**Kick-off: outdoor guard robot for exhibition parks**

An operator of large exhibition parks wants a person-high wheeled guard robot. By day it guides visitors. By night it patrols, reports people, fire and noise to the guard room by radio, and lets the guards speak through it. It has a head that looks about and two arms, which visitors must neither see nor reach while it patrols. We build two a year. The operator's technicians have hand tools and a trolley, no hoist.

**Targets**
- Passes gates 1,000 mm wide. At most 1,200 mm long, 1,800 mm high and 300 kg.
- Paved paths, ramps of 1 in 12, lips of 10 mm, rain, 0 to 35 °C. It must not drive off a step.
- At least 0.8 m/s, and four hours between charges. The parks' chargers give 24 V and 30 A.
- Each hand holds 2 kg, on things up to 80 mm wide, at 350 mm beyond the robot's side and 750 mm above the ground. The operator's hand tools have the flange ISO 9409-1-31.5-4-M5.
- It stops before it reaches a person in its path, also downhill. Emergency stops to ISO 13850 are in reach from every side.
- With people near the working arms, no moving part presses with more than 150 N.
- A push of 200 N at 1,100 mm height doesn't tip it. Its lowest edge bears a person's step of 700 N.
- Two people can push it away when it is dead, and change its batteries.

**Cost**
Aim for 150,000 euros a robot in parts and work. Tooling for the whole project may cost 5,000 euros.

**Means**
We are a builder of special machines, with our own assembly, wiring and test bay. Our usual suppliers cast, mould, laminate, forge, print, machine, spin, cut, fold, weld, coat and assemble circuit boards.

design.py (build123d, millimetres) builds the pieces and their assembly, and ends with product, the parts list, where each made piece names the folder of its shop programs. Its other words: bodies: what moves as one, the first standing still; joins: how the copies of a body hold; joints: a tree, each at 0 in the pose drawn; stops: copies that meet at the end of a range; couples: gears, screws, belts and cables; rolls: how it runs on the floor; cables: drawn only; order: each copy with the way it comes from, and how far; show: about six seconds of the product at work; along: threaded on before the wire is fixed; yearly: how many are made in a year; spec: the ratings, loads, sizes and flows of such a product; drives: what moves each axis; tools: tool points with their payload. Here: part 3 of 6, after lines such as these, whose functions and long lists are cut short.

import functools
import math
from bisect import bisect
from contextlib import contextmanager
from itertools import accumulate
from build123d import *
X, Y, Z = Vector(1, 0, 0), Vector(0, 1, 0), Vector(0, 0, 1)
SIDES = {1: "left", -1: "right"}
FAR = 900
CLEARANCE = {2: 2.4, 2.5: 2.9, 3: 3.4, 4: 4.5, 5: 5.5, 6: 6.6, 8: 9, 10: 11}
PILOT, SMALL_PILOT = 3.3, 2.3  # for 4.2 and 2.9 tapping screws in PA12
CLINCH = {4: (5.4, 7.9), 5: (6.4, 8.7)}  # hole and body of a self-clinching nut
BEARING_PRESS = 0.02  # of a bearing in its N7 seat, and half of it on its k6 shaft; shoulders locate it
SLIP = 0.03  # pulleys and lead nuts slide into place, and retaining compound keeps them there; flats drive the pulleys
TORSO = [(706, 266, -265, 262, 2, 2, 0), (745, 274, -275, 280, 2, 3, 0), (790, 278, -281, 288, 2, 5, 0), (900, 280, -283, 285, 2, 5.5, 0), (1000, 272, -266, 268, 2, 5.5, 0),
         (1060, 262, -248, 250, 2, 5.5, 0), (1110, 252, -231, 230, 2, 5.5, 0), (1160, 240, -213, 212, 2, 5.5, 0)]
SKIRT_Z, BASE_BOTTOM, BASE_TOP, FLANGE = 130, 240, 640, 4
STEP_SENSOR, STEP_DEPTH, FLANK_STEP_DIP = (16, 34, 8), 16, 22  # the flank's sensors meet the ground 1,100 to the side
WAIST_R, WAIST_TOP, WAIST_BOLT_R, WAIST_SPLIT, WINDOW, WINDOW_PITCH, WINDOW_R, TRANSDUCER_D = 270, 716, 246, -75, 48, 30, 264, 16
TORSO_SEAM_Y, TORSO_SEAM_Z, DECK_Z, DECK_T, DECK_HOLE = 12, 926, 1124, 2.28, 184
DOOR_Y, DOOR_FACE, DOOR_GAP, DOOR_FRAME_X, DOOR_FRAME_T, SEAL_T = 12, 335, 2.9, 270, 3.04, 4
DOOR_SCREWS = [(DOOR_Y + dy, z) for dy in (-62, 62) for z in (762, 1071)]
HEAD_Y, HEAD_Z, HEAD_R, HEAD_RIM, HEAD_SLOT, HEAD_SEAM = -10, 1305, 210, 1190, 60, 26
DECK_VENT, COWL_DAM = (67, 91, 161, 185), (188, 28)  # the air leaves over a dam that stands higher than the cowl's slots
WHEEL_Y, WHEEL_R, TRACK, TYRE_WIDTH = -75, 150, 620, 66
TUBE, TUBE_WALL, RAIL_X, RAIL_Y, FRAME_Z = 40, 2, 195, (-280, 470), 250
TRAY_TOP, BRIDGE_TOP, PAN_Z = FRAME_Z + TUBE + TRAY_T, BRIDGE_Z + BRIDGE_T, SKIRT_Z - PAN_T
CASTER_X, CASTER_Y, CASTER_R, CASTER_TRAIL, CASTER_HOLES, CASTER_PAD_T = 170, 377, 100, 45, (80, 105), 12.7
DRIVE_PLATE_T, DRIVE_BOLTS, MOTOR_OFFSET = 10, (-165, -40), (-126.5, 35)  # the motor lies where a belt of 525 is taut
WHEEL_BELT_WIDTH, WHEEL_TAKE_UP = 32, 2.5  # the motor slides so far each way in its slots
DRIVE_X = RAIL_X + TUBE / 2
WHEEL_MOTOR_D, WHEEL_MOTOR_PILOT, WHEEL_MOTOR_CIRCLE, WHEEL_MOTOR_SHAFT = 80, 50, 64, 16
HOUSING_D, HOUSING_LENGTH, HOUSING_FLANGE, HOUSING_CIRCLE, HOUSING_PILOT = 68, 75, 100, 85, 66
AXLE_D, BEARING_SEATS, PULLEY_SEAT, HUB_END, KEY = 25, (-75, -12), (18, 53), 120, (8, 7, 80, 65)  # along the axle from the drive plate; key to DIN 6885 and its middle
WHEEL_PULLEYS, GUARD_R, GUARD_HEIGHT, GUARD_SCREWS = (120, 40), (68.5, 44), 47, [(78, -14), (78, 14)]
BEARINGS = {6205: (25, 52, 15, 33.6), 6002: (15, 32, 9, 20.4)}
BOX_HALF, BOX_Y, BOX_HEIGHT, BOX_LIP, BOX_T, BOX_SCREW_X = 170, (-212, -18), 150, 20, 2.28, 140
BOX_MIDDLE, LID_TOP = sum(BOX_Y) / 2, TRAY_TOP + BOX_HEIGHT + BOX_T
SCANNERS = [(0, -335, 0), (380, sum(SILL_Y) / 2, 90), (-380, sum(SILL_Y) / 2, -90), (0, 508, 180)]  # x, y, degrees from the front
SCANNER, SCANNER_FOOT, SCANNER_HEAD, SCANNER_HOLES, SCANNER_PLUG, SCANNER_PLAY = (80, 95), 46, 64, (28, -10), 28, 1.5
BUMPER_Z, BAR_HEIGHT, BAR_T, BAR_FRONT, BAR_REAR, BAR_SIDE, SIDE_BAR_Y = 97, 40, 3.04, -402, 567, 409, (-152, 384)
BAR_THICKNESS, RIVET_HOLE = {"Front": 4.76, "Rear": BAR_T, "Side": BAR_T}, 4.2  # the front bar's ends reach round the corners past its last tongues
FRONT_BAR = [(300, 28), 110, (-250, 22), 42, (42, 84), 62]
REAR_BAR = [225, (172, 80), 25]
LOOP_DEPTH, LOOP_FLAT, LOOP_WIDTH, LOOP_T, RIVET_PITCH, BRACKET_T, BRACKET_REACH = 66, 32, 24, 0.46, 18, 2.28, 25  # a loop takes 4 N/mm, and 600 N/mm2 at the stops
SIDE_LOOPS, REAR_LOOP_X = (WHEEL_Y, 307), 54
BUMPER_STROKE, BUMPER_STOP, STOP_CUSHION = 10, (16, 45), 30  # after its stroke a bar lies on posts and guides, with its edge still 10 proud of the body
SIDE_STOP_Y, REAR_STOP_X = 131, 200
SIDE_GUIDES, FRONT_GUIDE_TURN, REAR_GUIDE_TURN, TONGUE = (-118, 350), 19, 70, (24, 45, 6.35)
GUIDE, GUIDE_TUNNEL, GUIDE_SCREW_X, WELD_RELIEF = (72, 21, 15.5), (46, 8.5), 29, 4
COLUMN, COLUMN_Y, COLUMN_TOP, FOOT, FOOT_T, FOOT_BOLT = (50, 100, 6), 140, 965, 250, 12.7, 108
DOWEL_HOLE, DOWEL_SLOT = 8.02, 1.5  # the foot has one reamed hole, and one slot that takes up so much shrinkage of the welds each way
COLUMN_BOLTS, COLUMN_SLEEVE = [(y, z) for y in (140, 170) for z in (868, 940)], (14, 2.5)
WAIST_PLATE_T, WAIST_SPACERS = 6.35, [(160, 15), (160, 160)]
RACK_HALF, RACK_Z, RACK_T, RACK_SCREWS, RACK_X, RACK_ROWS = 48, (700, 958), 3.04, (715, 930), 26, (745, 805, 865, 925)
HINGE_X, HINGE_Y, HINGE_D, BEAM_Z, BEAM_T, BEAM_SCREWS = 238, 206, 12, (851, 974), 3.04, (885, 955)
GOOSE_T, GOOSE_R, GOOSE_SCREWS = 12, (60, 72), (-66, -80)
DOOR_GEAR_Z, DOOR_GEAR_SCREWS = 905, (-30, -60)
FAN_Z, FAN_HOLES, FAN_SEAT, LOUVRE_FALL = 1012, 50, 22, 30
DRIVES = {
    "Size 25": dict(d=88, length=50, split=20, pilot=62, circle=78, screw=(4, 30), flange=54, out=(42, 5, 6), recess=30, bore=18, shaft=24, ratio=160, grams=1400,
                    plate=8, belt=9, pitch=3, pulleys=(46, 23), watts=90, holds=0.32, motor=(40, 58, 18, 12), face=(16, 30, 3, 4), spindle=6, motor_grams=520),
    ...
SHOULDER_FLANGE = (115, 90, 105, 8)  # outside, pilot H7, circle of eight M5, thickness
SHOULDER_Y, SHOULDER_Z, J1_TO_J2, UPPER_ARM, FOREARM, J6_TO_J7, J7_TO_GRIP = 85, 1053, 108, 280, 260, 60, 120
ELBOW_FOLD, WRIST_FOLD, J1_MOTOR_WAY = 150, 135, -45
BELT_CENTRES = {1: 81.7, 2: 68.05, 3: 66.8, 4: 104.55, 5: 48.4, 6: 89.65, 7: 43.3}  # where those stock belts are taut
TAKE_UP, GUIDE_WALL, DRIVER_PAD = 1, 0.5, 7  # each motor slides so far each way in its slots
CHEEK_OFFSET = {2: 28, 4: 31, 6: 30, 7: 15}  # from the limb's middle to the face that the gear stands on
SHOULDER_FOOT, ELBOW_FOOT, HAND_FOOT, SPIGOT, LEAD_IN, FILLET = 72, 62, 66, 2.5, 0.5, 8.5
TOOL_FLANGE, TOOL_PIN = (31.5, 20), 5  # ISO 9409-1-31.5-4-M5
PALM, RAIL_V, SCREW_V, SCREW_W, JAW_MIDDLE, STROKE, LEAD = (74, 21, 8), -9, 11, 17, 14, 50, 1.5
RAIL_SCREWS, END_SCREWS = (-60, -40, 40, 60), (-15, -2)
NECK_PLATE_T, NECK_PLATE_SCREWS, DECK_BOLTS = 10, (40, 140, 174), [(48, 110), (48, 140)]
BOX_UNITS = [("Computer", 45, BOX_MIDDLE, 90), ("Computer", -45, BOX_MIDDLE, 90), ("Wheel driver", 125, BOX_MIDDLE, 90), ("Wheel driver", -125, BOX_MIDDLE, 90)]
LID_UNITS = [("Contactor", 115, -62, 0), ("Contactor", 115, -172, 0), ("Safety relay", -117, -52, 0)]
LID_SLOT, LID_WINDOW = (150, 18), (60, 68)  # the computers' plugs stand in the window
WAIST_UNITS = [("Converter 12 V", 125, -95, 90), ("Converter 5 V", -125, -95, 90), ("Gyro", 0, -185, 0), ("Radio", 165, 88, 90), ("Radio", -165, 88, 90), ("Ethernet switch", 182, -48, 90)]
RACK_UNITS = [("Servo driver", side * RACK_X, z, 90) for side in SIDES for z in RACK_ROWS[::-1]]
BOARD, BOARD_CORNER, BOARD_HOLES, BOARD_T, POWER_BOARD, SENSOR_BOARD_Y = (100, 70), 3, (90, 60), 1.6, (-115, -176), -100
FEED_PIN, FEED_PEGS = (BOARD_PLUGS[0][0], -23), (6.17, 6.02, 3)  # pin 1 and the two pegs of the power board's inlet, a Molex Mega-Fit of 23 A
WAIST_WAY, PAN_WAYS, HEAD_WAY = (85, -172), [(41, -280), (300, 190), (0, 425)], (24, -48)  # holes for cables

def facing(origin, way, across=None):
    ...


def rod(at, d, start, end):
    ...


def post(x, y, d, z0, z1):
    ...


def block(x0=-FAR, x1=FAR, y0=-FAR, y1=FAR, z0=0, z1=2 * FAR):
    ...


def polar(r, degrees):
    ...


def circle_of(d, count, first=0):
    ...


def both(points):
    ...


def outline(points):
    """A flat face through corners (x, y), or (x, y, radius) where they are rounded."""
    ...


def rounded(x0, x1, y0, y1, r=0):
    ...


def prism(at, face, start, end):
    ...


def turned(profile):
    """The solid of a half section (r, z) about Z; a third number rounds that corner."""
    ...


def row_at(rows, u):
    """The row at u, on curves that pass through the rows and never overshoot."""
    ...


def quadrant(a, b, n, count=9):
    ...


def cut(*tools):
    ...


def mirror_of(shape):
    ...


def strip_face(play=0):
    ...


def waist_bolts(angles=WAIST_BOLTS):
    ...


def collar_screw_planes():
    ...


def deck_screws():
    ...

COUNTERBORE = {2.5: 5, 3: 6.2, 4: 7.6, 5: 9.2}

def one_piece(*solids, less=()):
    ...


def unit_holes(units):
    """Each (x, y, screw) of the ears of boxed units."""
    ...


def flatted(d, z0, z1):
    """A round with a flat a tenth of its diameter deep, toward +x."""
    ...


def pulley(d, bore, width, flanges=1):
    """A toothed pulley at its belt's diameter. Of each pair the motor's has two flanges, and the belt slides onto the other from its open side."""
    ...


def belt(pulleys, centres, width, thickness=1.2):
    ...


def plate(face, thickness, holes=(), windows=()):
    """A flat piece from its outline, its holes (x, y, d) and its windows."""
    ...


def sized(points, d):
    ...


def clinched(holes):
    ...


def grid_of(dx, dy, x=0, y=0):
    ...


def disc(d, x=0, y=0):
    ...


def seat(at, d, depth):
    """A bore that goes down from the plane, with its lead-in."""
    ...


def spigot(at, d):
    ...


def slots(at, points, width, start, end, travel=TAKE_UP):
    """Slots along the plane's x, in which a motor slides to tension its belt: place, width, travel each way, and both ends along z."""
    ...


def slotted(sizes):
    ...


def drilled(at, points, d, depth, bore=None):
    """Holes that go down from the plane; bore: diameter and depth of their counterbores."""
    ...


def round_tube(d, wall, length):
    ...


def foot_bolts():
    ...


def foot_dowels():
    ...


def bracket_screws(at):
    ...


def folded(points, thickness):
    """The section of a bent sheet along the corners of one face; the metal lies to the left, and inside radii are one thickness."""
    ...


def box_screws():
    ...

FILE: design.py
def make_equipment_box():
    half, lip = (BOX_Y[1] - BOX_Y[0]) / 2, BOX_HEIGHT - BOX_T
    with BuildPart() as box:
        with BuildSketch(Plane.YZ):
            add(folded([(-half - BOX_LIP, lip), (-half, lip), (-half, 0), (half, 0), (half, lip), (half + BOX_LIP, lip)], BOX_T))
        extrude(amount=BOX_HALF, both=True)
        cut(*(post(x, y - BOX_MIDDLE, CLEARANCE[d], 0, BOX_T) for x, y, d in unit_holes(BOX_UNITS)), *(post(x, y, CLINCH[4][0], lip, BOX_HEIGHT) for x, y in box_screws()))
        cut(*(prism(Plane.XZ, rounded(x - 3, x + 3, 40, 120, 3), -120, 120) for x in range(-120, 121, 30)))
    return box.part


def make_box_lid():
    half, width = BOX_HALF + 1, (BOX_Y[1] - BOX_Y[0]) / 2 + BOX_LIP
    with BuildPart() as lid:
        with BuildSketch(Plane.XZ):
            add(folded([(-half, 8 - BOX_HEIGHT), (-half, 0), (half, 0), (half, 8 - BOX_HEIGHT)], BOX_T))
        extrude(amount=width, both=True)
        holes = [(x, y - BOX_MIDDLE, d) for x, y, d in clinched(unit_holes(LID_UNITS))] + sized(box_screws(), CLEARANCE[4]) + sized(grid_of(*BOARD_HOLES, POWER_BOARD[0], POWER_BOARD[1] - BOX_MIDDLE), 4.2)
        cut(*(post(x, y, d, 0, BOX_T) for x, y, d in holes), lid_slot(0, 0, BOX_T))
    return lid.part


def lid_slot(grow, z0, z1):
    (half, r), (x, y) = ([size + grow for size in sizes] for sizes in (LID_SLOT, LID_WINDOW))
    quarter = [(half, r, r), (x, r, 10 - grow), (x, y, 10 + grow)]
    upper = quarter + [(-u, v, corner) for u, v, corner in quarter[::-1]]
    return prism(Plane.XY, outline(upper + [(u, -v, corner) for u, v, corner in upper[::-1]]), z0, z1)


def make_slot_trim():
    return one_piece(lid_slot(0, 0, BOX_T), lid_slot(1, -1.5, 0), lid_slot(4, BOX_T, BOX_T + 1.5), less=[lid_slot(-3, -2, 5)])


def bare_board(*holes):
    return plate(rounded(-BOARD[0] / 2, BOARD[0] / 2, -BOARD[1] / 2, BOARD[1] / 2, BOARD_CORNER), BOARD_T, [*sized(grid_of(*BOARD_HOLES), 3.2), *holes])


def make_power_board():
    (x, y), (beside, behind, d) = FEED_PIN, FEED_PEGS
    return bare_board(*((x + side * beside, y - behind, d) for side in SIDES))


def make_sensor_board():
    return bare_board()


def scanner_planes():
    """Each looks along its own -y."""
    return [facing((x, y, SKIRT_Z), Z, (*polar(1, turn), 0)) for x, y, turn in SCANNERS]


def scanner_screws(at):
    return [at.from_local_coords(p) for p in both([SCANNER_HOLES])]


def make_scanner():
    half, height, foot, r = SCANNER[0] / 2, SCANNER[1], SCANNER_FOOT, SCANNER_HEAD / 2
    head = turned([(0, foot), (half - 1, foot), (half - 1, foot + 8, 2), (r + 1, foot + 10), (r - 1, height - 14), (r, height - 14), (r, height, 4), (0, height)])
    return one_piece(prism(Plane.XY, rounded(-half, half, -half, half, 8), 0, foot), head, less=[post(x, y, 4, 0, 10) for x, y in both([SCANNER_HOLES])])


# ======================================================================== Wheel drive: z runs outward along the axle from the drive plate's inner face
def wheel_motor_seat():
    return facing((*MOTOR_OFFSET, 0), Z, (*MOTOR_OFFSET, 0))


def wheel_motor_slots():
    return slots(wheel_motor_seat(), circle_of(WHEEL_MOTOR_CIRCLE, 4), CLEARANCE[6], 0, DRIVE_PLATE_T, WHEEL_TAKE_UP)


def guard_screws():
    along = Vector(*MOTOR_OFFSET).normalized()
    return [tuple(along * u + Z.cross(along) * v)[:2] for u, v in GUARD_SCREWS]


def make_belt_guard():
    """Stands on the drive plate about the axle, with x toward the motor; it drains under the plate's edge."""
    centres, wall = math.hypot(*MOTOR_OFFSET), 2.5
    with BuildPart() as guard:
        with BuildSketch():
            add(two_rounds(*GUARD_R, centres))
        extrude(amount=GUARD_HEIGHT)
        fillet(guard.edges().group_by(Axis.Z)[-1], 3)
        with BuildSketch():
            add(two_rounds(*(r - wall for r in GUARD_R), centres))
            with Locations(GUARD_SCREWS):
                Circle(7, mode=Mode.SUBTRACT)
        extrude(amount=GUARD_HEIGHT - wall, mode=Mode.SUBTRACT)
        cut(post(0, 0, 52, 0, GUARD_HEIGHT), *drilled(Plane.XY.offset(GUARD_HEIGHT), GUARD_SCREWS, CLEARANCE[5], GUARD_HEIGHT, (COUNTERBORE[5], GUARD_HEIGHT - 7)))
    return guard.part


@functools.cache
def make_drive_plate():
    top, (mx, my) = FRAME_Z + TUBE - WHEEL_R - 7, MOTOR_OFFSET
    bolts = [(y - WHEEL_Y, FRAME_Z + TUBE / 2 - WHEEL_R) for y in DRIVE_BOLTS]
    with BuildPart() as piece:
        add(plate(outline([(70, -46, 40), (70, top, 10), (-110, top, 10), (mx - 44, my + 34, 30), (mx - 44, my - 31, 42), (-62, -46, 68)]), DRIVE_PLATE_T,
                  sized(guard_screws(), 5) + sized(bolts, CLEARANCE[10]) + sized(circle_of(HOUSING_CIRCLE, 4, 45), 8)))
        cut(*(seat(facing((0, 0, z), way), HOUSING_PILOT, DRIVE_PLATE_T - 2) for z, way in ((0, -Z), (DRIVE_PLATE_T, Z))))
        cut(*slotted(wheel_motor_slots() + slots(wheel_motor_seat(), [(0, 0)], WHEEL_MOTOR_PILOT + 0.1, 0, DRIVE_PLATE_T, WHEEL_TAKE_UP)))
    return piece.part


def housing_section():
    a, b, c = *BEARING_SEATS, LEAD_IN
    r, bore, pilot = HOUSING_D / 2, (BEARINGS[6205][1] - BEARING_PRESS) / 2, HOUSING_PILOT / 2 - 0.02
    return [(bore + c, -HOUSING_LENGTH), (r - c, -HOUSING_LENGTH), (r, c - HOUSING_LENGTH), (r, -10), (HOUSING_FLANGE / 2, -10), (HOUSING_FLANGE / 2, 0), (pilot, 0), (pilot, 10 - c), (pilot - c, 10),
            (bore + c, 10), (bore, 10 - c), (bore, b), (23, b), (23, a + 15), (bore, a + 15), (bore, c - HOUSING_LENGTH)]


def make_axle_housing():
    with BuildPart() as housing:
        with BuildSketch(Plane.XZ):
            add(outline(housing_section()))
        revolve(axis=Axis.Z)
        with PolarLocations(HOUSING_CIRCLE / 2, 4, 45):
            Hole(CLEARANCE[8] / 2)
    return housing.part


def axle_section():
    a, b, c, r, end = *BEARING_SEATS, 1, AXLE_D / 2, HUB_END - 1
    k6 = r + BEARING_PRESS / 4
    return [(0, a + 1), (k6 - c, a + 1), (k6, a + 1 + c), (k6, a + 15), (15, a + 15), (15, b), (k6, b), (k6, b + 15), (r - 0.02, b + 16), (r - 0.02, end - c), (r - c, end), (0, end)]


def make_axle():
    width, _, length, middle = KEY
    with BuildPart() as axle:
        with BuildSketch(Plane.XZ):
            add(outline(axle_section()))
        revolve(axis=Axis.Z)
        with BuildSketch(Plane.YZ.offset(AXLE_D / 2 - 4)):
            with Locations((0, middle)):
                SlotOverall(length, width, rotation=90)
        extrude(amount=5, mode=Mode.SUBTRACT)
        cut(post(0, 0, 10, BEARING_SEATS[0], BEARING_SEATS[0] + 29), post(0, 0, 10, HUB_END - 29, HUB_END))
    return axle.part


def make_axle_key():
    width, height, length, _ = KEY
    return one_piece(prism(Plane.YZ, rounded(-width / 2, width / 2, -length / 2, length / 2, width / 2), 0, height))


def sleeve_section():
    length, r, c = PULLEY_SEAT[0] - BEARING_SEATS[1] - 15, AXLE_D / 2 + 0.05, LEAD_IN
    return [(r + c, 0), (16 - c, 0), (16, c), (16, length - c), (16 - c, length), (r + c, length), (r, length - c), (r, c)]


def make_axle_sleeve():
    with BuildPart() as sleeve:
        with BuildSketch(Plane.XZ):
            add(outline(sleeve_section()))
        revolve(axis=Axis.Z)
    return sleeve.part


def keyed_bore():
    return post(0, 0, AXLE_D, -10, 200).fuse(block(0, AXLE_D / 2 + 3.3, -KEY[0] / 2, KEY[0] / 2, -10, 200))


def make_axle_pulley():
    return pulley(WHEEL_PULLEYS[0], keyed_bore(), PULLEY_SEAT[1] - PULLEY_SEAT[0] - 1)


def make_wheel_motor_pulley():
    return pulley(WHEEL_PULLEYS[1], flatted(WHEEL_MOTOR_SHAFT + SLIP, -2, 40), PULLEY_SEAT[1] - PULLEY_SEAT[0] - 2, flanges=2)


def make_wheel_belt():
    return belt(WHEEL_PULLEYS, math.hypot(*MOTOR_OFFSET), WHEEL_BELT_WIDTH, 3)


def make_wheel_hub():
    z = TRACK / 2 - DRIVE_X
    rim = turned([(0, PULLEY_SEAT[1]), (24, PULLEY_SEAT[1]), (24, z - 4), (80, z - 4), (80, z - 28), (90, z - 28), (90, z + 28), (80, z + 28), (78, z + 6), (26, z + 10), (24, HUB_END), (0, HUB_END)])
    return one_piece(rim, less=[keyed_bore()])


def make_tyre():
    z, half = TRACK / 2 - DRIVE_X, TYRE_WIDTH / 2
    with BuildPart() as tyre:
        add(turned([(90, z - 28), (105, z - half), (WHEEL_R, z - half, 14), (WHEEL_R, z + half, 14), (105, z + half), (90, z + 28)]))
        cut(*(Rot(0, 0, 15 * k + 7.5 * (side > 0)) * block(WHEEL_R - 5, WHEEL_R + 2, -3, 3, z + side * 22 - 14, z + side * 22 + 14) for k in range(24) for side in SIDES))
    return tyre.part


def can(stages, pilot, shaft, holes):
    """A motor's case that lies on +z from its face, in stages (diameter, length)."""
    ends = [0, *accumulate(length for _, length in stages)]
    return one_piece(*(post(0, 0, d, z0, z1) for (d, _), z0, z1 in zip(stages, ends, ends[1:])), post(0, 0, pilot - 0.04, -2, 0),
                     less=[post(0, 0, shaft + 0.1, -2, 16), *(post(x, y, d, 0, 2.5 * d) for x, y, d in holes)])


def output_shaft(d, reach, flat):
    return one_piece(post(0, 0, d, -flat, 15.9), flatted(d, -reach, -flat))


def make_wheel_motor():
    return can([(WHEEL_MOTOR_D, 52), (WHEEL_MOTOR_D - 4, 96)], WHEEL_MOTOR_PILOT, WHEEL_MOTOR_SHAFT, sized(circle_of(WHEEL_MOTOR_CIRCLE, 4), 6))


def make_wheel_brake():
    return one_piece(post(0, 0, WHEEL_MOTOR_D - 2, 148, 176), block(-4, 4, -52, -30, 158, 164))


def make_wheel_encoder():
    return one_piece(post(0, 0, 50, 176, 190))


def make_wheel_motor_shaft():
    return output_shaft(WHEEL_MOTOR_SHAFT, PULLEY_SEAT[1], PULLEY_SEAT[0])


def make_caster_plate():
    """From the face that it is bolted by, downward."""
    return one_piece(prism(Plane.XY, rounded(-52, 52, -66, 66, 10), -5, 0), post(0, 0, 84, -11, -5), less=[post(x, y, CLEARANCE[8], -5, 0) for x, y in grid_of(*CASTER_HOLES)])


def make_caster_fork():
    axle = CASTER_R - (FRAME_Z - CASTER_PAD_T)
    leg = outline([(-42, -17), (42, -17), (CASTER_TRAIL + 22, axle - 16, 16), (CASTER_TRAIL - 16, axle - 16, 16)])
    return one_piece(post(0, 0, 84, -16, -11.05), block(-31, 31, -42, 42, -20, -15), prism(Plane.YZ, leg, 26, 31), prism(Plane.YZ, leg, -31, -26), rod(facing((0, CASTER_TRAIL, axle), X), 20, -35, 35),
                     *(post(side * 39, 8, 17, -85, -20) for side in SIDES))


def make_caster_wheel():
    return one_piece(turned([(10.03, -25.9), (22, -25.9), (24, -10), (70, -10), (72, -24), (CASTER_R, -24, 12), (CASTER_R, 24, 12), (72, 24), (70, 10), (24, 10), (22, 25.9), (10.03, 25.9)]))

# ======================================================================== Bumpers: x runs along the bar, y inward from its inner face
def bar_stations(path, offset=0):
    """Place and heading at the start, middle and end of each leg of half a bar, so far outside its inner face."""
    here, heading, legs = Vector(0, 0), 0, []
    for leg in path:
        stations = []
        for f in (0, 0.5, 1):
            r, turn = (leg[0], math.copysign(leg[1], leg[0]) * f) if isinstance(leg, tuple) else (0, 0)
            p = here + (Vector(*polar(r, heading + 90)) - Vector(*polar(r, heading + turn + 90)) if r else Vector(*polar(leg * f, heading)))
            stations.append((p + Vector(*polar(offset, heading + turn - 90)), heading + turn))
        legs.append(stations)
        here, heading = p, heading + turn
    return legs


def bar_edges(path, offset):
    flip = lambda p: Vector(-p.X, p.Y)
    half = [[p for p, _ in leg] for leg in bar_stations(path, offset)]
    legs = [[flip(p) for p in leg[::-1]] for leg in half[:0:-1]] + [[flip(half[0][2]), half[0][0], half[0][2]]] + half[1:]
    return [Edge.make_three_point_arc(*leg) if (leg[0] + leg[2] - leg[1] * 2).length > 1e-3 else Edge.make_line(leg[0], leg[2]) for leg in legs]


def loop_seats(bar):
    """Where a bar's two loop springs lie, on its inner face."""
    (p, heading), middle = bar_stations(FRONT_BAR)[1][1], sum(SIDE_BAR_Y) / 2
    spots = {"Front": [(s * p.X, p.Y, s * heading) for s in SIDES], "Rear": [(s * REAR_LOOP_X, 0, 0) for s in SIDES], "Side": [(y - middle, 0, 0) for y in SIDE_LOOPS]}[bar]
    return [Plane(origin=(x, y, 0), x_dir=(*polar(1, a), 0), z_dir=Z) for x, y, a in spots]


def bumper_planes():
    middle = sum(SIDE_BAR_Y) / 2
    return [("Front", facing((0, BAR_FRONT, BUMPER_Z), Z)), ("Rear", facing((0, BAR_REAR, BUMPER_Z), Z, -X)), *(("Side", facing((s * BAR_SIDE, middle, BUMPER_Z), Z * s, Y)) for s in SIDES)]


def upright_at(at, spot):
    origin, inward = at.from_local_coords(spot.origin), at.from_local_coords(spot.y_dir) - at.origin
    return facing(origin, Z, inward.cross(Z))


def loop_planes():
    return [upright_at(at, spot) for bar, at in bumper_planes() for spot in loop_seats(bar)]


def paired(*stations):
    return [(s * p.X, p.Y, s * heading) for p, heading in stations for s in SIDES]


def stop_seats(bar):
    """The middles of the posts that end a bar's stroke."""
    back, middle = BUMPER_STROKE + BUMPER_STOP[0] / 2, sum(SIDE_BAR_Y) / 2
    front, rear = bar_stations(FRONT_BAR, -back), bar_stations(REAR_BAR, -back)
    spots = {"Front": paired(front[5][1]), "Rear": paired((Vector(REAR_STOP_X, back), 0), rear[1][1]), "Side": [(SIDE_STOP_Y - middle, back, 0)]}[bar]
    return [Plane(origin=(x, y, 0), x_dir=(*polar(1, a), 0), z_dir=Z) for x, y, a in spots]


def guide_seats(bar):
    """Where a bar's tongues leave its inner face."""
    into_bend = lambda path, k, turn: [(0, 0, 0), *paired(bar_stations([*path[:k], (path[k][0], turn)])[k][2])]
    spots = {"Front": into_bend(FRONT_BAR, 2, FRONT_GUIDE_TURN), "Rear": into_bend(REAR_BAR, 1, REAR_GUIDE_TURN), "Side": [(y - sum(SIDE_BAR_Y) / 2, 0, 0) for y in SIDE_GUIDES]}[bar]
    return [Plane(origin=(x, y, 0), x_dir=(*polar(1, a), 0), z_dir=Z) for x, y, a in spots]


def guide_planes():
    return [upright_at(at, spot) for bar, at in bumper_planes() for spot in guide_seats(bar)]


def guide_screws(at):
    return [at.from_local_coords((side * GUIDE_SCREW_X, BUMPER_STROKE + GUIDE[1] / 2, 0)) for side in SIDES]


def make_bumper_tongue():
    """Welded on the bar's upper edge."""
    width, reach, thickness = TONGUE
    return plate(outline([(-width / 2, -2), (width / 2, -2), (width / 2, reach, 3), (-width / 2, reach, 3)]), thickness)


def make_bumper_guide():
    """From the belly pan downward; its front clears the tongue's weld."""
    (length, depth, height), (tunnel, rise) = GUIDE, GUIDE_TUNNEL
    with BuildPart() as guide:
        with BuildSketch():
            add(rounded(-length / 2, length / 2, BUMPER_STROKE, BUMPER_STROKE + depth, 2))
            add(rounded(1 - tunnel / 2, tunnel / 2 - 1, -BUMPER_STROKE, BUMPER_STROKE + WELD_RELIEF, FILLET), mode=Mode.SUBTRACT)
            with Locations(guide_screws(Plane.XY)):
                Circle(CLEARANCE[5] / 2, mode=Mode.SUBTRACT)
        extrude(amount=-height)
        cut(block(-tunnel / 2, tunnel / 2, z0=-rise))
    return guide.part


def stop_planes():
    return [upright_at(at, spot) for bar, at in bumper_planes() for spot in stop_seats(bar)]


def make_bumper_stop():
    d, length = BUMPER_STOP
    return plate(disc(d), length)


def rivet_planes(at, y=0):
    return [facing(at.from_local_coords((side * RIVET_PITCH / 2, y, 0)), at.y_dir) for side in SIDES]


def bumper_bar(bar, path):
    t = BAR_THICKNESS[bar]
    inner, outer = bar_edges(path, 0), bar_edges(path, t)
    ends = [Edge.make_line(inner[0] @ 0, outer[0] @ 0), Edge.make_line(inner[-1] @ 1, outer[-1] @ 1)]
    with BuildPart() as piece:
        with BuildSketch():
            add(Face(Wire(inner + outer + ends)))
        extrude(amount=BAR_HEIGHT / 2, both=True)
        cut(*(rod(at, RIVET_HOLE, -t - 1, 1) for spot in loop_seats(bar) for at in rivet_planes(spot)))
    return piece.part


def make_front_bar():
    return bumper_bar("Front", FRONT_BAR)


def make_rear_bar():
    return bumper_bar("Rear", REAR_BAR)


def make_side_bar():
    return bumper_bar("Side", [(SIDE_BAR_Y[1] - SIDE_BAR_Y[0]) / 2])


def safety_edge(bar, path, lobes):
    """A rubber profile with its pressure strip, bent along a bar; the groove in its back clears the rivets."""
    edges = bar_edges(path, BAR_THICKNESS[bar])
    at = facing(edges[0] @ 0, edges[0] % 0, (edges[0] % 0).cross(Z))
    at = at if at.y_dir.Z > 0 else Plane(origin=at.origin, x_dir=at.x_dir, z_dir=-at.z_dir)
    with BuildPart() as edge:
        with BuildSketch(at):
            add(outline([*lobes, (0, 5), (3, 5), (3, -5), (0, -5)]))
        sweep(path=Wire(edges))
    return edge.part


TWO_LOBES = [(0, -37), (27, -37, 10), (28, -16, 5), (21, -12, 2), (35, -8, 10), (35, 25, 17), (0, 25)]


def make_front_edge():
    return safety_edge("Front", FRONT_BAR, TWO_LOBES)


def make_rear_edge():
    return safety_edge("Rear", REAR_BAR, TWO_LOBES)


def make_side_edge():
    return safety_edge("Side", [(SIDE_BAR_Y[1] - SIDE_BAR_Y[0]) / 2], [(0, -22), (30, -22, 16), (30, 22, 16), (0, 22)])


def make_loop_spring():
    half, r = (LOOP_FLAT + LOOP_DEPTH) / 2, LOOP_DEPTH / 2
    with BuildPart() as loop:
        with BuildSketch():
            add(rounded(-half, half, 0, LOOP_DEPTH, r))
            add(rounded(LOOP_T - half, half - LOOP_T, LOOP_T, LOOP_DEPTH - LOOP_T, r - LOOP_T), mode=Mode.SUBTRACT)
            add(rounded(-0.5, 0.5, r, 2 * LOOP_DEPTH), mode=Mode.SUBTRACT)
        extrude(amount=LOOP_WIDTH / 2, both=True)
        cut(*(rod(at, RIVET_HOLE, -1, LOOP_DEPTH + 1) for at in rivet_planes(Plane.XY)))
    return loop.part


def make_loop_bracket():
    top = PAN_Z - BUMPER_Z - BRACKET_T
    with BuildPart() as bracket:
        with BuildSketch(Plane.YZ):
            add(folded([(LOOP_DEPTH - BRACKET_REACH - 10, top), (LOOP_DEPTH, top), (LOOP_DEPTH, -LOOP_WIDTH / 2)], BRACKET_T))
        extrude(amount=18, both=True)
        cut(*(rod(at, RIVET_HOLE, -1, 4) for at in rivet_planes(Plane.XY, LOOP_DEPTH)), *(post(p.X, p.Y, CLEARANCE[4], top, top + 3) for p in bracket_screws(Plane.XY)))
    return bracket.part


# ======================================================================== Column and door hinges
def foot_slot():
    """It points at the other dowel."""
    spot = foot_dowels()[1]
    return slots(facing((*spot, 0), Z, (*spot, 0)), [(0, 0)], DOWEL_HOLE, 0, FOOT_T, DOWEL_SLOT)


def make_column_foot():
    with BuildPart() as foot:
        add(plate(rounded(-FOOT / 2, FOOT / 2, -FOOT / 2, FOOT / 2, 12), FOOT_T, sized(foot_bolts(), CLEARANCE[8]) + sized(foot_dowels()[:1], DOWEL_HOLE) + [(0, 0, 30)]))
        cut(*slotted(foot_slot()))
    return foot.part


def make_column():
    width, depth, wall = COLUMN
    foot = BRIDGE_TOP + FOOT_T
    with BuildPart() as column:
        with BuildSketch():
            Rectangle(width, depth)
            Rectangle(width - 2 * wall, depth - 2 * wall, mode=Mode.SUBTRACT)
        extrude(amount=COLUMN_TOP - foot)
        cut(*(rod(facing((0, y - COLUMN_Y, z - foot), X), COLUMN_SLEEVE[0], -width, width) for y, z in COLUMN_BOLTS))
        cut(*(rod(facing((0, 0, z - foot), -Y), 5, 0, depth) for z in RACK_SCREWS), *(rod(facing((x, 0, z - foot), Y), 5, 0, depth) for x, z in beam_screws()))
    return column.part


def beam_screws():
    return both([(13, z) for z in BEAM_SCREWS])


def make_waist_plate():
    holes = sized(waist_bolts(), 5) + sized(both(WAIST_SPACERS), CLEARANCE[6]) + unit_holes(WAIST_UNITS) + sized(grid_of(*BOARD_HOLES, y=SENSOR_BOARD_Y), 4.2) + sized(both([WAIST_WAY]), 36)
    return plate(disc(2 * WAIST_BOLT_R + 20), WAIST_PLATE_T, holes, [rounded(-80, 80, -50, 204, 20)])


def make_driver_rack():
    low, high = RACK_Z
    return plate(rounded(-RACK_HALF, RACK_HALF, 0, high - low, 6), RACK_T, [(x, z - low, d) for x, z, d in unit_holes(RACK_UNITS)] + [(0, z - low, CLEARANCE[5]) for z in RACK_SCREWS])


def make_hinge_beam():
    """From the column's back at the beam's underside."""
    height, reach, hole = BEAM_Z[1] - BEAM_Z[0], 30, HINGE_Y - COLUMN_Y - COLUMN[1] / 2
    with BuildPart() as beam:
        with BuildSketch(Plane.YZ):
            add(folded([(reach, height), (0, height), (0, 0), (reach, 0)], BEAM_T))
        extrude(amount=HINGE_X + 13, both=True)
        cut(*(post(side * HINGE_X, hole, 14, 0, height) for side in SIDES))
        screws = [(x, z, 5) for x, z in beam_screws() + both([(HINGE_X + dx, DOOR_GEAR_Z) for dx in DOOR_GEAR_SCREWS])]
        cut(*(rod(facing((x, 0, z - BEAM_Z[0]), Y), CLEARANCE[d], 0, BEAM_T) for x, z, d in screws))
    return beam.part


def goose_heights():
    return BEAM_Z[0] - 1 - GOOSE_T / 2, BEAM_Z[1] + 1 + GOOSE_T / 2


def shaft_section(d, length):
    r, c = d / 2 - 0.01, LEAD_IN
    return [(0, 0), (r - c, 0), (r, c), (r, length - c), (r - c, length), (0, length)]


def flatted_shaft(d, length, flats):
    with BuildPart() as shaft:
        with BuildSketch(Plane.XZ):
            add(outline(shaft_section(d, length)))
        revolve(axis=Axis.Z)
        cut(*(block(0.4 * d, d, -d, d, z0, z1) for z0, z1 in flats))
    return shaft.part


HINGE_SHAFT_Z = BEAM_Z[0] - GOOSE_T - 4
HINGE_SHAFT_LENGTH = BEAM_Z[1] - BEAM_Z[0] + 2 * GOOSE_T + 8


def make_hinge_shaft():
    return flatted_shaft(HINGE_D, HINGE_SHAFT_LENGTH, [(z - HINGE_SHAFT_Z - 5, z - HINGE_SHAFT_Z + 5) for z in (*goose_heights(), DOOR_GEAR_Z + 30)])


def make_gooseneck():
    """About the hinge's axis at mid height."""
    inner, outer = GOOSE_R
    foot, first, last = DOOR_FRAME_X - HINGE_X, GOOSE_SCREWS[0] + 8, GOOSE_SCREWS[1] - 8
    with BuildPart() as neck:
        with BuildSketch() as plan:
            Circle(outer)
            Circle(inner, mode=Mode.SUBTRACT)
            add(outline([(-FAR, -3), (0, -3), (foot, first + 6), (foot, -FAR), (-FAR, -FAR)]), mode=Mode.INTERSECT)
            add(rounded(-inner - 5, 0, -13, -3))
            add(rounded(foot - 16, foot, last, first))
            Circle(13)
            inside = [v for v in plan.vertices() if any(math.dist((v.X, v.Y), p) < 3 for p in ((-58.6, -13), (0, -13), (-12.6, -3), (foot - 16, -70.2)))]
            fillet(inside, 4.2)
            add(outline([(foot - 16, first), (foot, first), (foot, -50), (0, -50)]) & disc(2 * inner), mode=Mode.SUBTRACT)
        extrude(amount=GOOSE_T / 2, both=True)
        cut(post(0, 0, HINGE_D, -GOOSE_T, GOOSE_T), rod(facing((0, 0, 0), Y), 5, 0, 15), *(rod(facing((foot, y, 0), X), 5, -13, 0) for y in GOOSE_SCREWS))
    return neck.part


def make_door_frame():
    """x is the robot's y, and y its height."""
    (front, low), (_, high), (back, _) = DOOR_SCREWS[0], DOOR_SCREWS[1], DOOR_SCREWS[2]
    shape = outline([(front - 13, low - 12, 11), (back + 14, low - 12, 20), (150, 815, 20), (150, 1015, 20), (back + 14, high + 12, 20), (front - 13, high + 12, 11),
                     (front - 13, high - 14, 11), (95, high - 30, 30), (95, low + 30, 30), (front - 13, low + 14, 11)])
    return plate(shape, DOOR_FRAME_T, clinched(sized(DOOR_SCREWS, 5)) + [(HINGE_Y + y, z, CLEARANCE[5]) for y in GOOSE_SCREWS for z in goose_heights()])


def make_door_gear():
    """About the hinge's axis; x runs inboard, and its back lies on the beam's web."""
    back = COLUMN_Y + COLUMN[1] / 2 + BEAM_T - HINGE_Y
    return one_piece(prism(Plane.XY, rounded(-14, 72, back, 20, 5), -22, 22), rod(facing((72, 4, 0), X), 32, 0, 72),
                     less=[post(0, 0, 20.1, -22, 22), *(rod(facing((-dx, back, 0), Y), 5, 0, 12) for dx in DOOR_GEAR_SCREWS)])


def make_door_clutch():
    return one_piece(post(0, 0, 20, -22, 22.1), post(0, 0, 24, 22.1, 37), less=[post(0, 0, HINGE_D, -22, 37), rod(facing((0, 0, 30), Y), 5, 0, 14)])


def deck_face():
    """The torso's top, inside the collar, without the notches for the collar's lugs."""
    _, half, front, back, n_front, n_back, _ = row_at(TORSO, DECK_Z)
    side = [(x, -y) for x, y in quadrant(half - 2, -front - 2, n_front)[::-1]] + quadrant(half - 2, back - 2, n_back, 14)[1:]
    ring = side + [(-x, y) for x, y in side[-2:0:-1]]
    return Face(Wire([Edge.make_three_point_arc(ring[k], ring[k + 1], ring[(k + 2) % len(ring)]) for k in range(0, len(ring), 2)]))


def make_deck():
    notches = [Plane(origin=(at.origin.X, at.origin.Y, 0), x_dir=at.z_dir, z_dir=Z) * rounded(-18, 10, -8, 8, 1) for at in collar_screw_planes()]
    holes = sized(deck_screws() + both(DECK_BOLTS), CLEARANCE[4]) + [(0, HEAD_Y, DECK_HOLE)]
    return plate(deck_face(), DECK_T, holes, notches + [rounded(*sorted(side * x for x in DECK_VENT[:2]), *DECK_VENT[2:], 4) for side in SIDES])


def make_fan():
    return one_piece(prism(Plane.XY, rounded(-30, 30, -30, 30, 4), -15, 0), less=[turned([(13, -4), (28, -4), (28, 0), (13, 0)]), turned([(13, -15), (28, -15), (28, -11), (13, -11)]), *(post(x, y, CLEARANCE[4], -15, 0) for x, y in grid_of(FAN_HOLES, FAN_HOLES))])


def make_dome_camera():
    with BuildPart() as camera:
        add(turned([(0, 0), (52, 0), (52, 54, 50), (0, 54)]))
        lens = facing((0, -5, 0), (0, -0.1, 1))
        cut(rod(lens, 38, 44, 60), *(block(x - 0.6, x + 0.6, z0=6).cut(Pos(0, 0, 4) * Solid.make_sphere(49)) for x in (-24, 24)))
        add(lens * turned([(0, 43), (12, 43), (12, 49), (9, 49), (9, 47), (0, 48)]))
    return camera.part


def make_step_sensor():
    width, length, height = STEP_SENSOR
    return plate(rounded(-width / 2, width / 2, -length / 2, length / 2, 2), height)


def make_led_strip():
    return one_piece(prism(Plane.XY, strip_face(-3.5), 0, 2))


# ======================================================================== Arm drives: z runs from the plate through the gear to its output, x toward the motor
def gear_screws(size, twist=False):
    return circle_of(DRIVES[size]["circle"], 6, 0 if twist else 30)


def output_screws(size):
    circle, _, count = DRIVES[size]["out"]
    return circle_of(circle, count, 45 if count == 4 else 0)


def motor_screws(size, x=0):
    _, circle, _, count = DRIVES[size]["face"]
    return [(x + u, v) for u, v in circle_of(circle, count, 180 / count)]


def screw_seat(size):
    """How high above the plate the heads of a gear's screws lie."""
    s = DRIVES[size]
    return s["screw"][1] - s["plate"] + 1 + (size == "Size 20")


def spline_section(s, outside, pilot):
    return [(s["shaft"] / 2 + 0.05, -3), (pilot / 2 - 0.52, -3), (pilot / 2 - 0.02, -2.5), (pilot / 2 - 0.02, 0), *outside, (s["d"] / 2, s["split"]), (s["flange"] / 2 + 0.2, s["split"]),
            (s["flange"] / 2 + 0.2, 3), (s["shaft"] / 2 + 0.05, 3)]


def make_circular_spline(size):
    s = DRIVES[size]
    return one_piece(turned(spline_section(s, [(s["d"] / 2, 0)], s["pilot"])), less=[post(x, y, CLEARANCE[s["screw"][0]], 0, s["split"]) for x, y in gear_screws(size)])


def make_shoulder_spline():
    s, (d, pilot, circle, t) = DRIVES["Size 25"], SHOULDER_FLANGE
    return one_piece(turned(spline_section(s, [(d / 2, 0), (d / 2, t), (s["d"] / 2, t)], pilot)), less=[post(x, y, CLEARANCE[5], 0, t) for x, y in circle_of(circle, 8, 22.5)])


def make_output_bearing(size):
    """The crossed roller bearing's outer ring, with the lip seal."""
    s = DRIVES[size]
    r, top, d = s["flange"] / 2 + 0.05, s["length"] - 2, s["screw"][0]
    middle = (s["split"] + top) / 2 + 3
    ring = turned([(r, s["split"]), (s["d"] / 2, s["split"]), (s["d"] / 2, top), (r, top), (r, middle + 2.5), (r + 2.5, middle), (r, middle - 2.5)])
    return one_piece(ring, less=drilled(Plane.XY.offset(top), gear_screws(size), CLEARANCE[d], top, (COUNTERBORE[d], top - screw_seat(size))))


def make_flexspline(size):
    """The cup, with the bearing's inner ring and the output flange."""
    s = DRIVES[size]
    r, top, (_, d, _) = s["flange"] / 2, s["length"], s["out"]
    middle, floor, guide = (s["split"] + top - 2) / 2 + 3, top - 3 * d - 2, guide_tube_sizes(size)[0] / 2 + 0.05
    cup = turned([(r - 1, 4), (r, 4), (r, middle - 2.45), (r + 2.45, middle), (r, middle + 2.45), (r, top), (s["recess"] / 2, top), (s["recess"] / 2, top - 3), (guide, top - 3), (guide, floor), (r - 1, floor)])
    return one_piece(cup, less=drilled(Plane.XY.offset(top), output_screws(size), d, 3 * d))


def make_wave_generator(size):
    s = DRIVES[size]
    back = -s["plate"] - 1.5
    return one_piece(post(0, 0, s["shaft"], back, 4), post(0, 0, s["flange"] - 2.2, 4, s["split"]), flatted(s["shaft"], back - s["belt"] - 1.5, back), less=[post(0, 0, s["bore"], -30, 30)])


def make_potentiometer(size):
    """The track, which stands still on the output bearing."""
    s = DRIVES[size]
    r, rim = s["flange"] / 2, (s["circle"] - COUNTERBORE[s["screw"][0]] - 0.6) / 2
    return one_piece(turned([(r + 0.3, 0), (rim, 0), (rim, 1.5), (rim - 0.7, 1.5), (rim - 0.7, 0.7), (r + 0.3, 0.7)]))


def make_wiper(size):
    """The potentiometer's rotor, which turns over the track with the output flange."""
    s = DRIVES[size]
    return one_piece(post(0, 0, s["circle"] - COUNTERBORE[s["screw"][0]] - 2.1, 0.75, 1.7), less=[post(0, 0, s["flange"] + SLIP, 0, 2)])


def guide_tube_sizes(size):
    s = DRIVES[size]
    return s["bore"] - 2, GUIDE_WALL, s["length"] + s["plate"] + s["belt"] + 0.5


def make_guide_tube(size):
    """Bonded in the output flange, it keeps the cables off the fast wave generator."""
    return round_tube(*guide_tube_sizes(size))


def make_motor(size):
    s = DRIVES[size]
    (d, length, _, _), (pilot, _, screw, _) = s["motor"], s["face"]
    return one_piece(post(0, 0, d, 0, length), post(0, 0, pilot - 0.04, -2, 0),
                     less=[post(0, 0, s["spindle"] + 0.1, -2, length), post(0, 0, 0.6 * d, 10, length - 6), *(post(x, y, screw, 0, 7) for x, y in motor_screws(size))])


def make_rotor(size):
    s = DRIVES[size]
    (d, length, _, _), back = s["motor"], -s["plate"] - 1.5
    return one_piece(post(0, 0, s["spindle"], back, length - 0.5), post(0, 0, 0.6 * d - 1, 10.1, length - 6.1), flatted(s["spindle"], back - s["belt"] - 1.5, back))


def make_brake(size):
    d, length, brake, _ = DRIVES[size]["motor"]
    return one_piece(post(0, 0, d - 1, length, length + brake))


def make_encoder(size):
    """With the motor's keyed socket, which takes its plug from either side."""
    d, length, brake, encoder = DRIVES[size]["motor"]
    start = length + brake
    return one_piece(post(0, 0, d - 6, start, start + encoder), block(-5, 5, 1 - d / 2, d / 2 - 1, start + 1, start + encoder - 1))


def make_gear_pulley(size):
    s = DRIVES[size]
    return pulley(s["pulleys"][0], flatted(s["shaft"] + SLIP, -2, 20), s["belt"] + 0.5)


def make_motor_pulley(size):
    s = DRIVES[size]
    return pulley(s["pulleys"][1], flatted(s["spindle"] + SLIP, -2, 20), s["belt"] + 0.5, flanges=2)


JOINT_SIZE = {1: "Size 25", 2: "Size 25", 3: "Size 20", 4: "Size 20", 5: "Size 14", 6: "Size 14", 7: "Size 14"}


def make_joint_belt(j):
    s = DRIVES[JOINT_SIZE[j]]
    return belt(s["pulleys"], BELT_CENTRES[j], s["belt"])


# ======================================================================== Arm links
def keyhole(r, half, length, neck=None):
    """A disc that runs out, at neck, into a strip of the given half width."""
    neck = neck or length
    lean = math.acos(r / math.hypot(neck, half)) + math.atan2(half, neck)
    touch = (r * math.cos(lean), r * math.sin(lean))
    corners = [touch, (neck, half)] + [(length, half)] * (neck < length)
    corners += [(x, -y) for x, y in corners[::-1]]
    return Face(Wire([Edge.make_three_point_arc(corners[-1], (-r, 0), touch), *(Edge.make_line(a, b) for a, b in zip(corners, corners[1:]))]))


def cover_screws(j):
    r = DRIVES[JOINT_SIZE[j]]["circle"] / 2
    return [(-r, 0), (twist_face(j - 1) - 5 if j in (4, 6) else max(r, BELT_CENTRES[j] - 30), 0)]


def motor_slots(size, at):
    """For the pilot, the screws' heads and the screws of a motor that stands on the plane."""
    s = DRIVES[size]
    (pilot, _, screw, _), t = s["face"], s["plate"]
    ledge = screw + 0.5 - t
    return slots(at, [(0, 0)], pilot + 0.1, -t, 0) + slots(at, motor_screws(size), COUNTERBORE[screw], -t, ledge) + slots(at, motor_screws(size), CLEARANCE[screw], ledge, 0)


def joint_slots(j):
    """Those of joint j's motor, in the piece that carries it."""
    if j == 1:
        return motor_slots(JOINT_SIZE[j], facing(shoulder_plate_motor(), Z, shoulder_plate_motor()))
    if j in (3, 5):
        return motor_slots(JOINT_SIZE[j], facing((twist_face(j) - twist_height(j), 0, CHEEK_OFFSET[j + 1] + BELT_CENTRES[j]), -X, Z))
    return motor_slots(JOINT_SIZE[j], Plane((BELT_CENTRES[j], 0, 0)))


def drive_seat(j, rim=0):
    """What a bending joint's gear, motor and belt cover ask of the cheek that they stand on; rim: the height of a wall round its belt."""
    size = JOINT_SIZE[j]
    s = DRIVES[size]
    depth = s["plate"] + 3 * bool(rim)
    return [seat(Plane.XY, s["pilot"], s["plate"]), *drilled(Plane.XY, gear_screws(size), s["screw"][0], depth), *drilled(facing((0, 0, -s["plate"] - rim), -Z), cover_screws(j), 3, depth), *slotted(joint_slots(j))]


def end_plane(x, z):
    """Looking along a link's x, at the limb's middle; its own x points away from the cheek."""
    return Plane(origin=(x, 0, z), x_dir=Z, z_dir=X)


def foot_face(r, drop):
    """A link's end seen along the limb: round about the limb's middle, square at the cheek."""
    return outline([(-drop, -r), (r, -r, r), (r, r, r), (-drop, r)])


def output_seat(size, at, thickness, sunk=False):
    """Cable way and screw holes of the face, at the plane, that lies on a gear's output."""
    s = DRIVES[size]
    d, back = s["out"][1], Plane(origin=at.offset(-thickness).origin, x_dir=at.x_dir, z_dir=-at.z_dir)
    return [rod(at, s["recess"] - 5, -thickness, SPIGOT), *drilled(back, output_screws(size), CLEARANCE[d], thickness, (COUNTERBORE[d], d + 0.4) if sunk else None)]


YOKE_HALF, YOKE_T, HAND_HALF, HAND_T, KNUCKLE_T = 29, 10, 21, 8, {"Size 25": 10, "Size 20": 10, "Size 14": 7}


def make_shoulder_yoke():
    s, end = DRIVES["Size 25"], end_plane(J1_TO_J2, CHEEK_OFFSET[2])
    with BuildPart() as yoke:
        with BuildSketch():
            add(keyhole(s["d"] / 2, YOKE_HALF, J1_TO_J2, J1_TO_J2 - 18))
        extrude(amount=-s["plate"])
        with BuildSketch(end):
            add(foot_face(YOKE_HALF, CHEEK_OFFSET[2] + s["plate"]))
        extrude(amount=-YOKE_T)
        add(spigot(end, s["recess"]))
        cut(*drive_seat(2), *output_seat("Size 25", end, YOKE_T))
    return yoke.part


def knuckle(j, reach, half):
    """Carries the twist joint after bending joint j: a leg on that joint's output, a foot on the next one's."""
    size, onward = JOINT_SIZE[j], JOINT_SIZE[j + 1]
    s, t = DRIVES[size], KNUCKLE_T[size]
    end = end_plane(reach, s["length"] - CHEEK_OFFSET[j])
    with BuildPart() as piece:
        with BuildSketch():
            add(keyhole(s["flange"] / 2 + 1, half, reach, reach - 18))
        extrude(amount=-t)
        with BuildSketch(end):
            add(foot_face(half, end.origin.Z + t))
        extrude(amount=-t)
        add([spigot(Plane.XY, s["recess"]), spigot(end, DRIVES[onward]["recess"])])
        cut(*output_seat(size, Plane.XY, t, sunk=True), *output_seat(onward, twist_output(end, onward), t))
    return piece.part


def twist_output(end, size):
    return Plane(origin=end.origin, x_dir=Y, z_dir=X) if DRIVES[size]["out"][2] == 6 else end


def make_shoulder_knuckle():
    return knuckle(2, SHOULDER_FOOT, 25)


def make_elbow_knuckle():
    return knuckle(4, ELBOW_FOOT, 19)


def twist_height(j):
    s = DRIVES[JOINT_SIZE[j]]
    return 2 * s["plate"] + 5 + s["belt"]


def twist_face(j):
    """From bending joint j + 1 to the face that twist joint j stands on."""
    return (UPPER_ARM - SHOULDER_FOOT if j == 3 else FOREARM - ELBOW_FOOT) - DRIVES[JOINT_SIZE[j]]["length"]


def lid_screw(j):
    return DRIVES[JOINT_SIZE[j]]["d"] / 2 + 4.5


LIMB_HALF, TWIST_END, CHANNEL_HALF, LINK_SCREWS = {3: 28, 5: 18}, {3: 21, 5: 16.5}, {3: 19.5, 5: 13.7}, {3: (15, 25), 5: (3, 13)}  # grip and length of a link cover's screws


def limb_rim(j):
    """The height of the walls that make a limb's cheek a channel, with its belt inside."""
    return DRIVES[JOINT_SIZE[j]]["belt"] + 4.5


def limb_face(j):
    d = DRIVES[JOINT_SIZE[j]]["d"]
    return keyhole(d / 2, LIMB_HALF[j], twist_face(j), d * 0.8)


def two_rounds(a, b, centres):
    s = (a - b) / centres
    c = math.sqrt(1 - s * s)
    p, q, u, v = (a * s, a * c), (centres + b * s, b * c), (centres + b * s, -b * c), (a * s, -a * c)
    return Face(Wire([Edge.make_line(q, p), Edge.make_three_point_arc(p, (-a, 0), v), Edge.make_line(v, u), Edge.make_three_point_arc(u, (centres + b, 0), q)]))


def link_cover_screws(j):
    x, inset = (twist_face(j) - twist_height(j) - 14, 5) if j == 3 else (BELT_CENTRES[j + 1] - 13, 5.5)
    return [(x, side * (LIMB_HALF[j] - inset)) for side in SIDES]


def limb(j):
    """Upper arm or forearm: the belt chamber of twist joint j, and the channel of the bending joint after it."""
    size, half, centres, height = JOINT_SIZE[j], LIMB_HALF[j], BELT_CENTRES[j], twist_height(j)
    s, top, offset = DRIVES[size], twist_face(j), CHEEK_OFFSET[j + 1]
    end, r, depth, back = end_plane(top, offset), s["d"] / 2 + 1, height - s["plate"], s["plate"] + limb_rim(j)
    with BuildPart() as piece:
        with BuildSketch():
            add(limb_face(j))
        extrude(amount=-back)
        with BuildSketch(Plane.XY.offset(-back)):
            add(keyhole(s["circle"] / 2 - 3.5, CHANNEL_HALF[j], s["d"] * 0.8))
            add(rounded(0, top - 10, -CHANNEL_HALF[j], CHANNEL_HALF[j], FILLET))
        extrude(amount=limb_rim(j), mode=Mode.SUBTRACT)
        with BuildSketch(end):
            add(two_rounds(r, TWIST_END[j], centres))
            add(Rot(0, 0, 180) * keyhole(r, half, offset + s["plate"]) & rounded(-FAR, 0, -FAR, FAR))
        extrude(amount=-height)
        root = top - height
        add(prism(Plane.XZ, rounded(root - FILLET, root, 0, FILLET), -half, half).cut(rod(facing((root - FILLET, 0, FILLET), Y), 2 * FILLET, -half, half)))
        with BuildSketch(end):
            add(two_rounds(s["pulleys"][0] / 2 + 3, s["face"][1] / 2 + s["face"][2] + TAKE_UP + 0.2, centres))
            add(rounded(s["circle"] / 2 - 3.7, lid_screw(j) + 3.7, -3.7, 3.7, 3.7), mode=Mode.SUBTRACT)
        extrude(amount=-depth, mode=Mode.SUBTRACT)
        cut(rod(end, s["pilot"], -4, 0), rod(end, s["bore"] + 8, -height, 0), *drilled(end, gear_screws(size, True) + [(lid_screw(j), 0)], 3, 10))
        cut(*slotted(joint_slots(j)), *drive_seat(j + 1, limb_rim(j)))
        cut(*drilled(facing((0, 0, -back), -Z), link_cover_screws(j), CLEARANCE[3], back, (COUNTERBORE[3], back - LINK_SCREWS[j][0])))
    return piece.part


def make_upper_arm():
    return limb(3)


def make_forearm():
    return limb(5)


def wrist_output():
    """J7's output face, in the wrist cross."""
    s = DRIVES["Size 14"]
    return Plane(origin=(J6_TO_J7, CHEEK_OFFSET[7] - s["length"], s["length"] - CHEEK_OFFSET[6]), x_dir=X, z_dir=Y)


@functools.cache
def make_wrist_cross_left():
    s, t, out = DRIVES["Size 14"], KNUCKLE_T["Size 14"], wrist_output()
    r, (x, y, z) = s["flange"] / 2 + 1, out.origin
    with BuildPart() as cross:
        with BuildSketch():
            add(outline([(-r, y - t), (29, y - t), (29, 0, 10), (10, r, 14), (-r, r, r)]))
        extrude(amount=-t)
        with BuildSketch(Plane.XZ.offset(-y)):
            add(outline([(-r, -t), (24, -t, 9), (36, z - r, 9), (x + r, z - r, r), (x + r, z + r, r), (44, z + r, 9), (26, 0, 9), (-r, 0)]))
        extrude(amount=t)
        add([spigot(Plane.XY, s["recess"]), spigot(out, s["recess"])])
        cut(*output_seat("Size 14", Plane.XY, t, sunk=True), *output_seat("Size 14", out, t, sunk=True))
    return cross.part


def make_wrist_cross_right():
    with BuildPart() as cross:
        mirror(make_wrist_cross_left(), about=Plane.XZ)
    return cross.part


def tool_pin_plane():
    return end_plane(HAND_FOOT, CHEEK_OFFSET[7] + TOOL_FLANGE[0] / 2)


def make_hand_bracket():
    s, end = DRIVES["Size 14"], end_plane(HAND_FOOT, CHEEK_OFFSET[7])
    with BuildPart() as bracket:
        with BuildSketch():
            add(keyhole(s["d"] / 2 + 0.5, HAND_HALF, HAND_FOOT, HAND_FOOT - 18))
        extrude(amount=-s["plate"])
        with BuildSketch(end):
            add(foot_face(HAND_HALF, CHEEK_OFFSET[7] + s["plate"]))
        extrude(amount=-HAND_T)
        cut(*drive_seat(7), seat(end, TOOL_FLANGE[1], HAND_T), *drilled(end, circle_of(TOOL_FLANGE[0], 4, 45), 5, HAND_T), rod(tool_pin_plane(), TOOL_PIN, -HAND_T, 0))
    return bracket.part


def make_channel_cover(j):
    """The long black cover on the channel that holds joint j's belt."""
    with BuildPart() as cover:
        add(plate(limb_face(j - 1), 2.5))
        chamfer(cover.edges().group_by(Axis.Z)[-1], 1)
        with Locations(cover_screws(j)):
            Hole(CLEARANCE[3] / 2)
    return cover.part


def make_belt_cover(j):
    """The black cover on the cheek of the shoulder's yoke or the hand; it stands on z = 0."""
    s = DRIVES[JOINT_SIZE[j]]
    height, r = s["belt"] + 7, s["d"] / 2
    half = {2: YOKE_HALF - 4, 7: 15}[j]
    centres = BELT_CENTRES[j] + {2: 4, 7: 3}[j]
    with BuildPart() as cover:
        with BuildSketch():
            add(two_rounds(r, half, centres))
        extrude(amount=height)
        fillet(cover.edges().group_by(Axis.Z)[-1], 4)
        with BuildSketch():
            add(two_rounds(r - 2.5, half - 2.5, centres))
            with Locations(cover_screws(j)):
                Circle(4.3, mode=Mode.SUBTRACT)
        extrude(amount=height - 2.5, mode=Mode.SUBTRACT)
        cut(*drilled(Plane.XY.offset(height), cover_screws(j), CLEARANCE[3], height, (6, height - 5)))
    return cover.part


def make_twist_lid(j):
    s = DRIVES[JOINT_SIZE[j]]
    with BuildPart() as lid:
        with BuildSketch():
            add(two_rounds(s["d"] / 2, TWIST_END[j] - 0.5, BELT_CENTRES[j]))
            add(rounded(s["d"] * 0.4, FAR, -FAR, FAR), mode=Mode.INTERSECT)
            Circle(s["d"] / 2 + 0.4, mode=Mode.SUBTRACT)
            with Locations((lid_screw(j), 0)):
                Circle(CLEARANCE[3] / 2, mode=Mode.SUBTRACT)
        extrude(amount=2)
    return lid.part


def arm_driver_seat(j):
    """Where a limb's driver stands on its cover: x and z in that limb."""
    return twist_face(j) - twist_height(j) - 31.5, CHEEK_OFFSET[j + 1] + BELT_CENTRES[j] + DRIVES[JOINT_SIZE[j]]["motor"][0] / 2 + 3 + DRIVER_PAD


def arm_driver_screws(j):
    return unit_holes([("Arm driver", arm_driver_seat(j)[0], 0, 0)])


def socket_height(size):
    _, length, brake, encoder = DRIVES[size]["motor"]
    return length + brake + encoder / 2


def motor_sockets(j):
    """Those of a limb's two motors: x and z in that limb."""
    height = socket_height(JOINT_SIZE[j])
    return (twist_face(j) - twist_height(j) - height, CHEEK_OFFSET[j + 1] + BELT_CENTRES[j]), (BELT_CENTRES[j + 1], height)


def make_link_cover(j):
    """The black box over the two motors of a limb, in that limb's coordinates; cables leave through a window on either side of each motor."""
    s = DRIVES[JOINT_SIZE[j]]
    d, length = s["motor"][0], sum(s["motor"][1:])
    root, middle, half = twist_face(j) - twist_height(j) - 0.5, CHEEK_OFFSET[j + 1] + BELT_CENTRES[j], d / 2 + 3
    low, tip, top = BELT_CENTRES[j + 1] - half, root - length - 4, middle + half

    def shell(w):
        tower = prism(Plane.XY, outline([(low + w, w - half, half - w - 4), (root + w, w - half), (root + w, half - w), (low + w, half - w, half - w - 4)]), -w, top - w)
        return tower.fuse(prism(Plane.XZ, outline([(tip + w, middle - half + w, 6 - w), (root + w, middle - half + w), (root + w, top - w), (tip + w, top - w, 6 - w)]), w - half, half - w))

    with BuildPart() as cover:
        add(shell(0))
        add([post(x, y, 8, 0, 22) for x, y in link_cover_screws(j)])
        cut(shell(2).cut(*(post(x, y, 8, -2, 22) for x, y in link_cover_screws(j))))
        cut(block(root - FILLET - 0.5, root + 1, z0=-1, z1=FILLET + 1), block(root - 22, root + 1, z0=CHEEK_OFFSET[j + 1] - 7, z1=CHEEK_OFFSET[j + 1] + 9))
        cut(rod(facing((low, 0, DRIVES[JOINT_SIZE[j + 1]]["length"] - 1.2), X), 5, -1, 3), *(post(x, y, SMALL_PILOT, 0, 12) for x, y in link_cover_screws(j)))
        add([post(x, y, 9, top - 1, top + DRIVER_PAD) for x, y, _ in arm_driver_screws(j)])
        cut(*(post(x, y, SMALL_PILOT, top - 3, top + DRIVER_PAD) for x, y, _ in arm_driver_screws(j)), *(rod(facing((x, 0, z), Y), 13, -half - 1, half + 1) for x, z in motor_sockets(j)))
    return cover.part


def shoulder_plate_motor():
    return Vector(*polar(BELT_CENTRES[1], J1_MOTOR_WAY))

@functools.cache
def make_shoulder_plate_left():
    """About J1; x is the robot's y, and y its height."""
    t, (_, pilot, circle, _) = DRIVES["Size 25"]["plate"], SHOULDER_FLANGE
    top, back, low = DECK_Z - NECK_PLATE_T - SHOULDER_Z, COLUMN_Y + COLUMN[1] / 2 - 3 - SHOULDER_Y, 850 - SHOULDER_Z
    with BuildPart() as piece:
        with BuildSketch():
            add(outline([(back, low, 8), (back, top, 3), (-62, top, 3), (-62, -40, 30), (10, -88, 20), (10, low, 8)]))
            with Locations([(y - SHOULDER_Y, z - SHOULDER_Z) for y, z in COLUMN_BOLTS]):
                Circle(CLEARANCE[8] / 2, mode=Mode.SUBTRACT)
            with PolarLocations(circle / 2, 8, 22.5):
                Circle(2.5, mode=Mode.SUBTRACT)
        extrude(amount=-t)
        cut(seat(Plane.XY, pilot, t), *slotted(joint_slots(1)))
        cut(*(rod(facing((y - SHOULDER_Y, top, -t / 2), Y), 4, -12, 0) for y in NECK_PLATE_SCREWS))
    return piece.part


def make_shoulder_plate_right():
    return mirror_of(make_shoulder_plate_left())


# ======================================================================== Gripper: z runs out from the tool flange, x along the jaws' travel
def make_palm():
    half, width, t = PALM
    with BuildPart() as palm:
        with BuildSketch():
            Rectangle(2 * half, 2 * width)
        extrude(amount=t)
        add(spigot(facing((0, 0, 0), -Z), TOOL_FLANGE[1]))
        cut(*drilled(Plane.XY.offset(t), circle_of(TOOL_FLANGE[0], 4, 45), CLEARANCE[5], t, (COUNTERBORE[5], 5.2)), *drilled(Plane.XY.offset(t), [(x, RAIL_V) for x in RAIL_SCREWS], 3, t))
        cut(*(post(0, side * TOOL_FLANGE[0] / 2, TOOL_PIN + 0.1, 0, t) for side in SIDES))  # for the pin of a left or a right hand
        cut(*(rod(facing((side * half, y, t / 2), X * side), 3, -10, 0) for side in SIDES for y in END_SCREWS))
    return palm.part
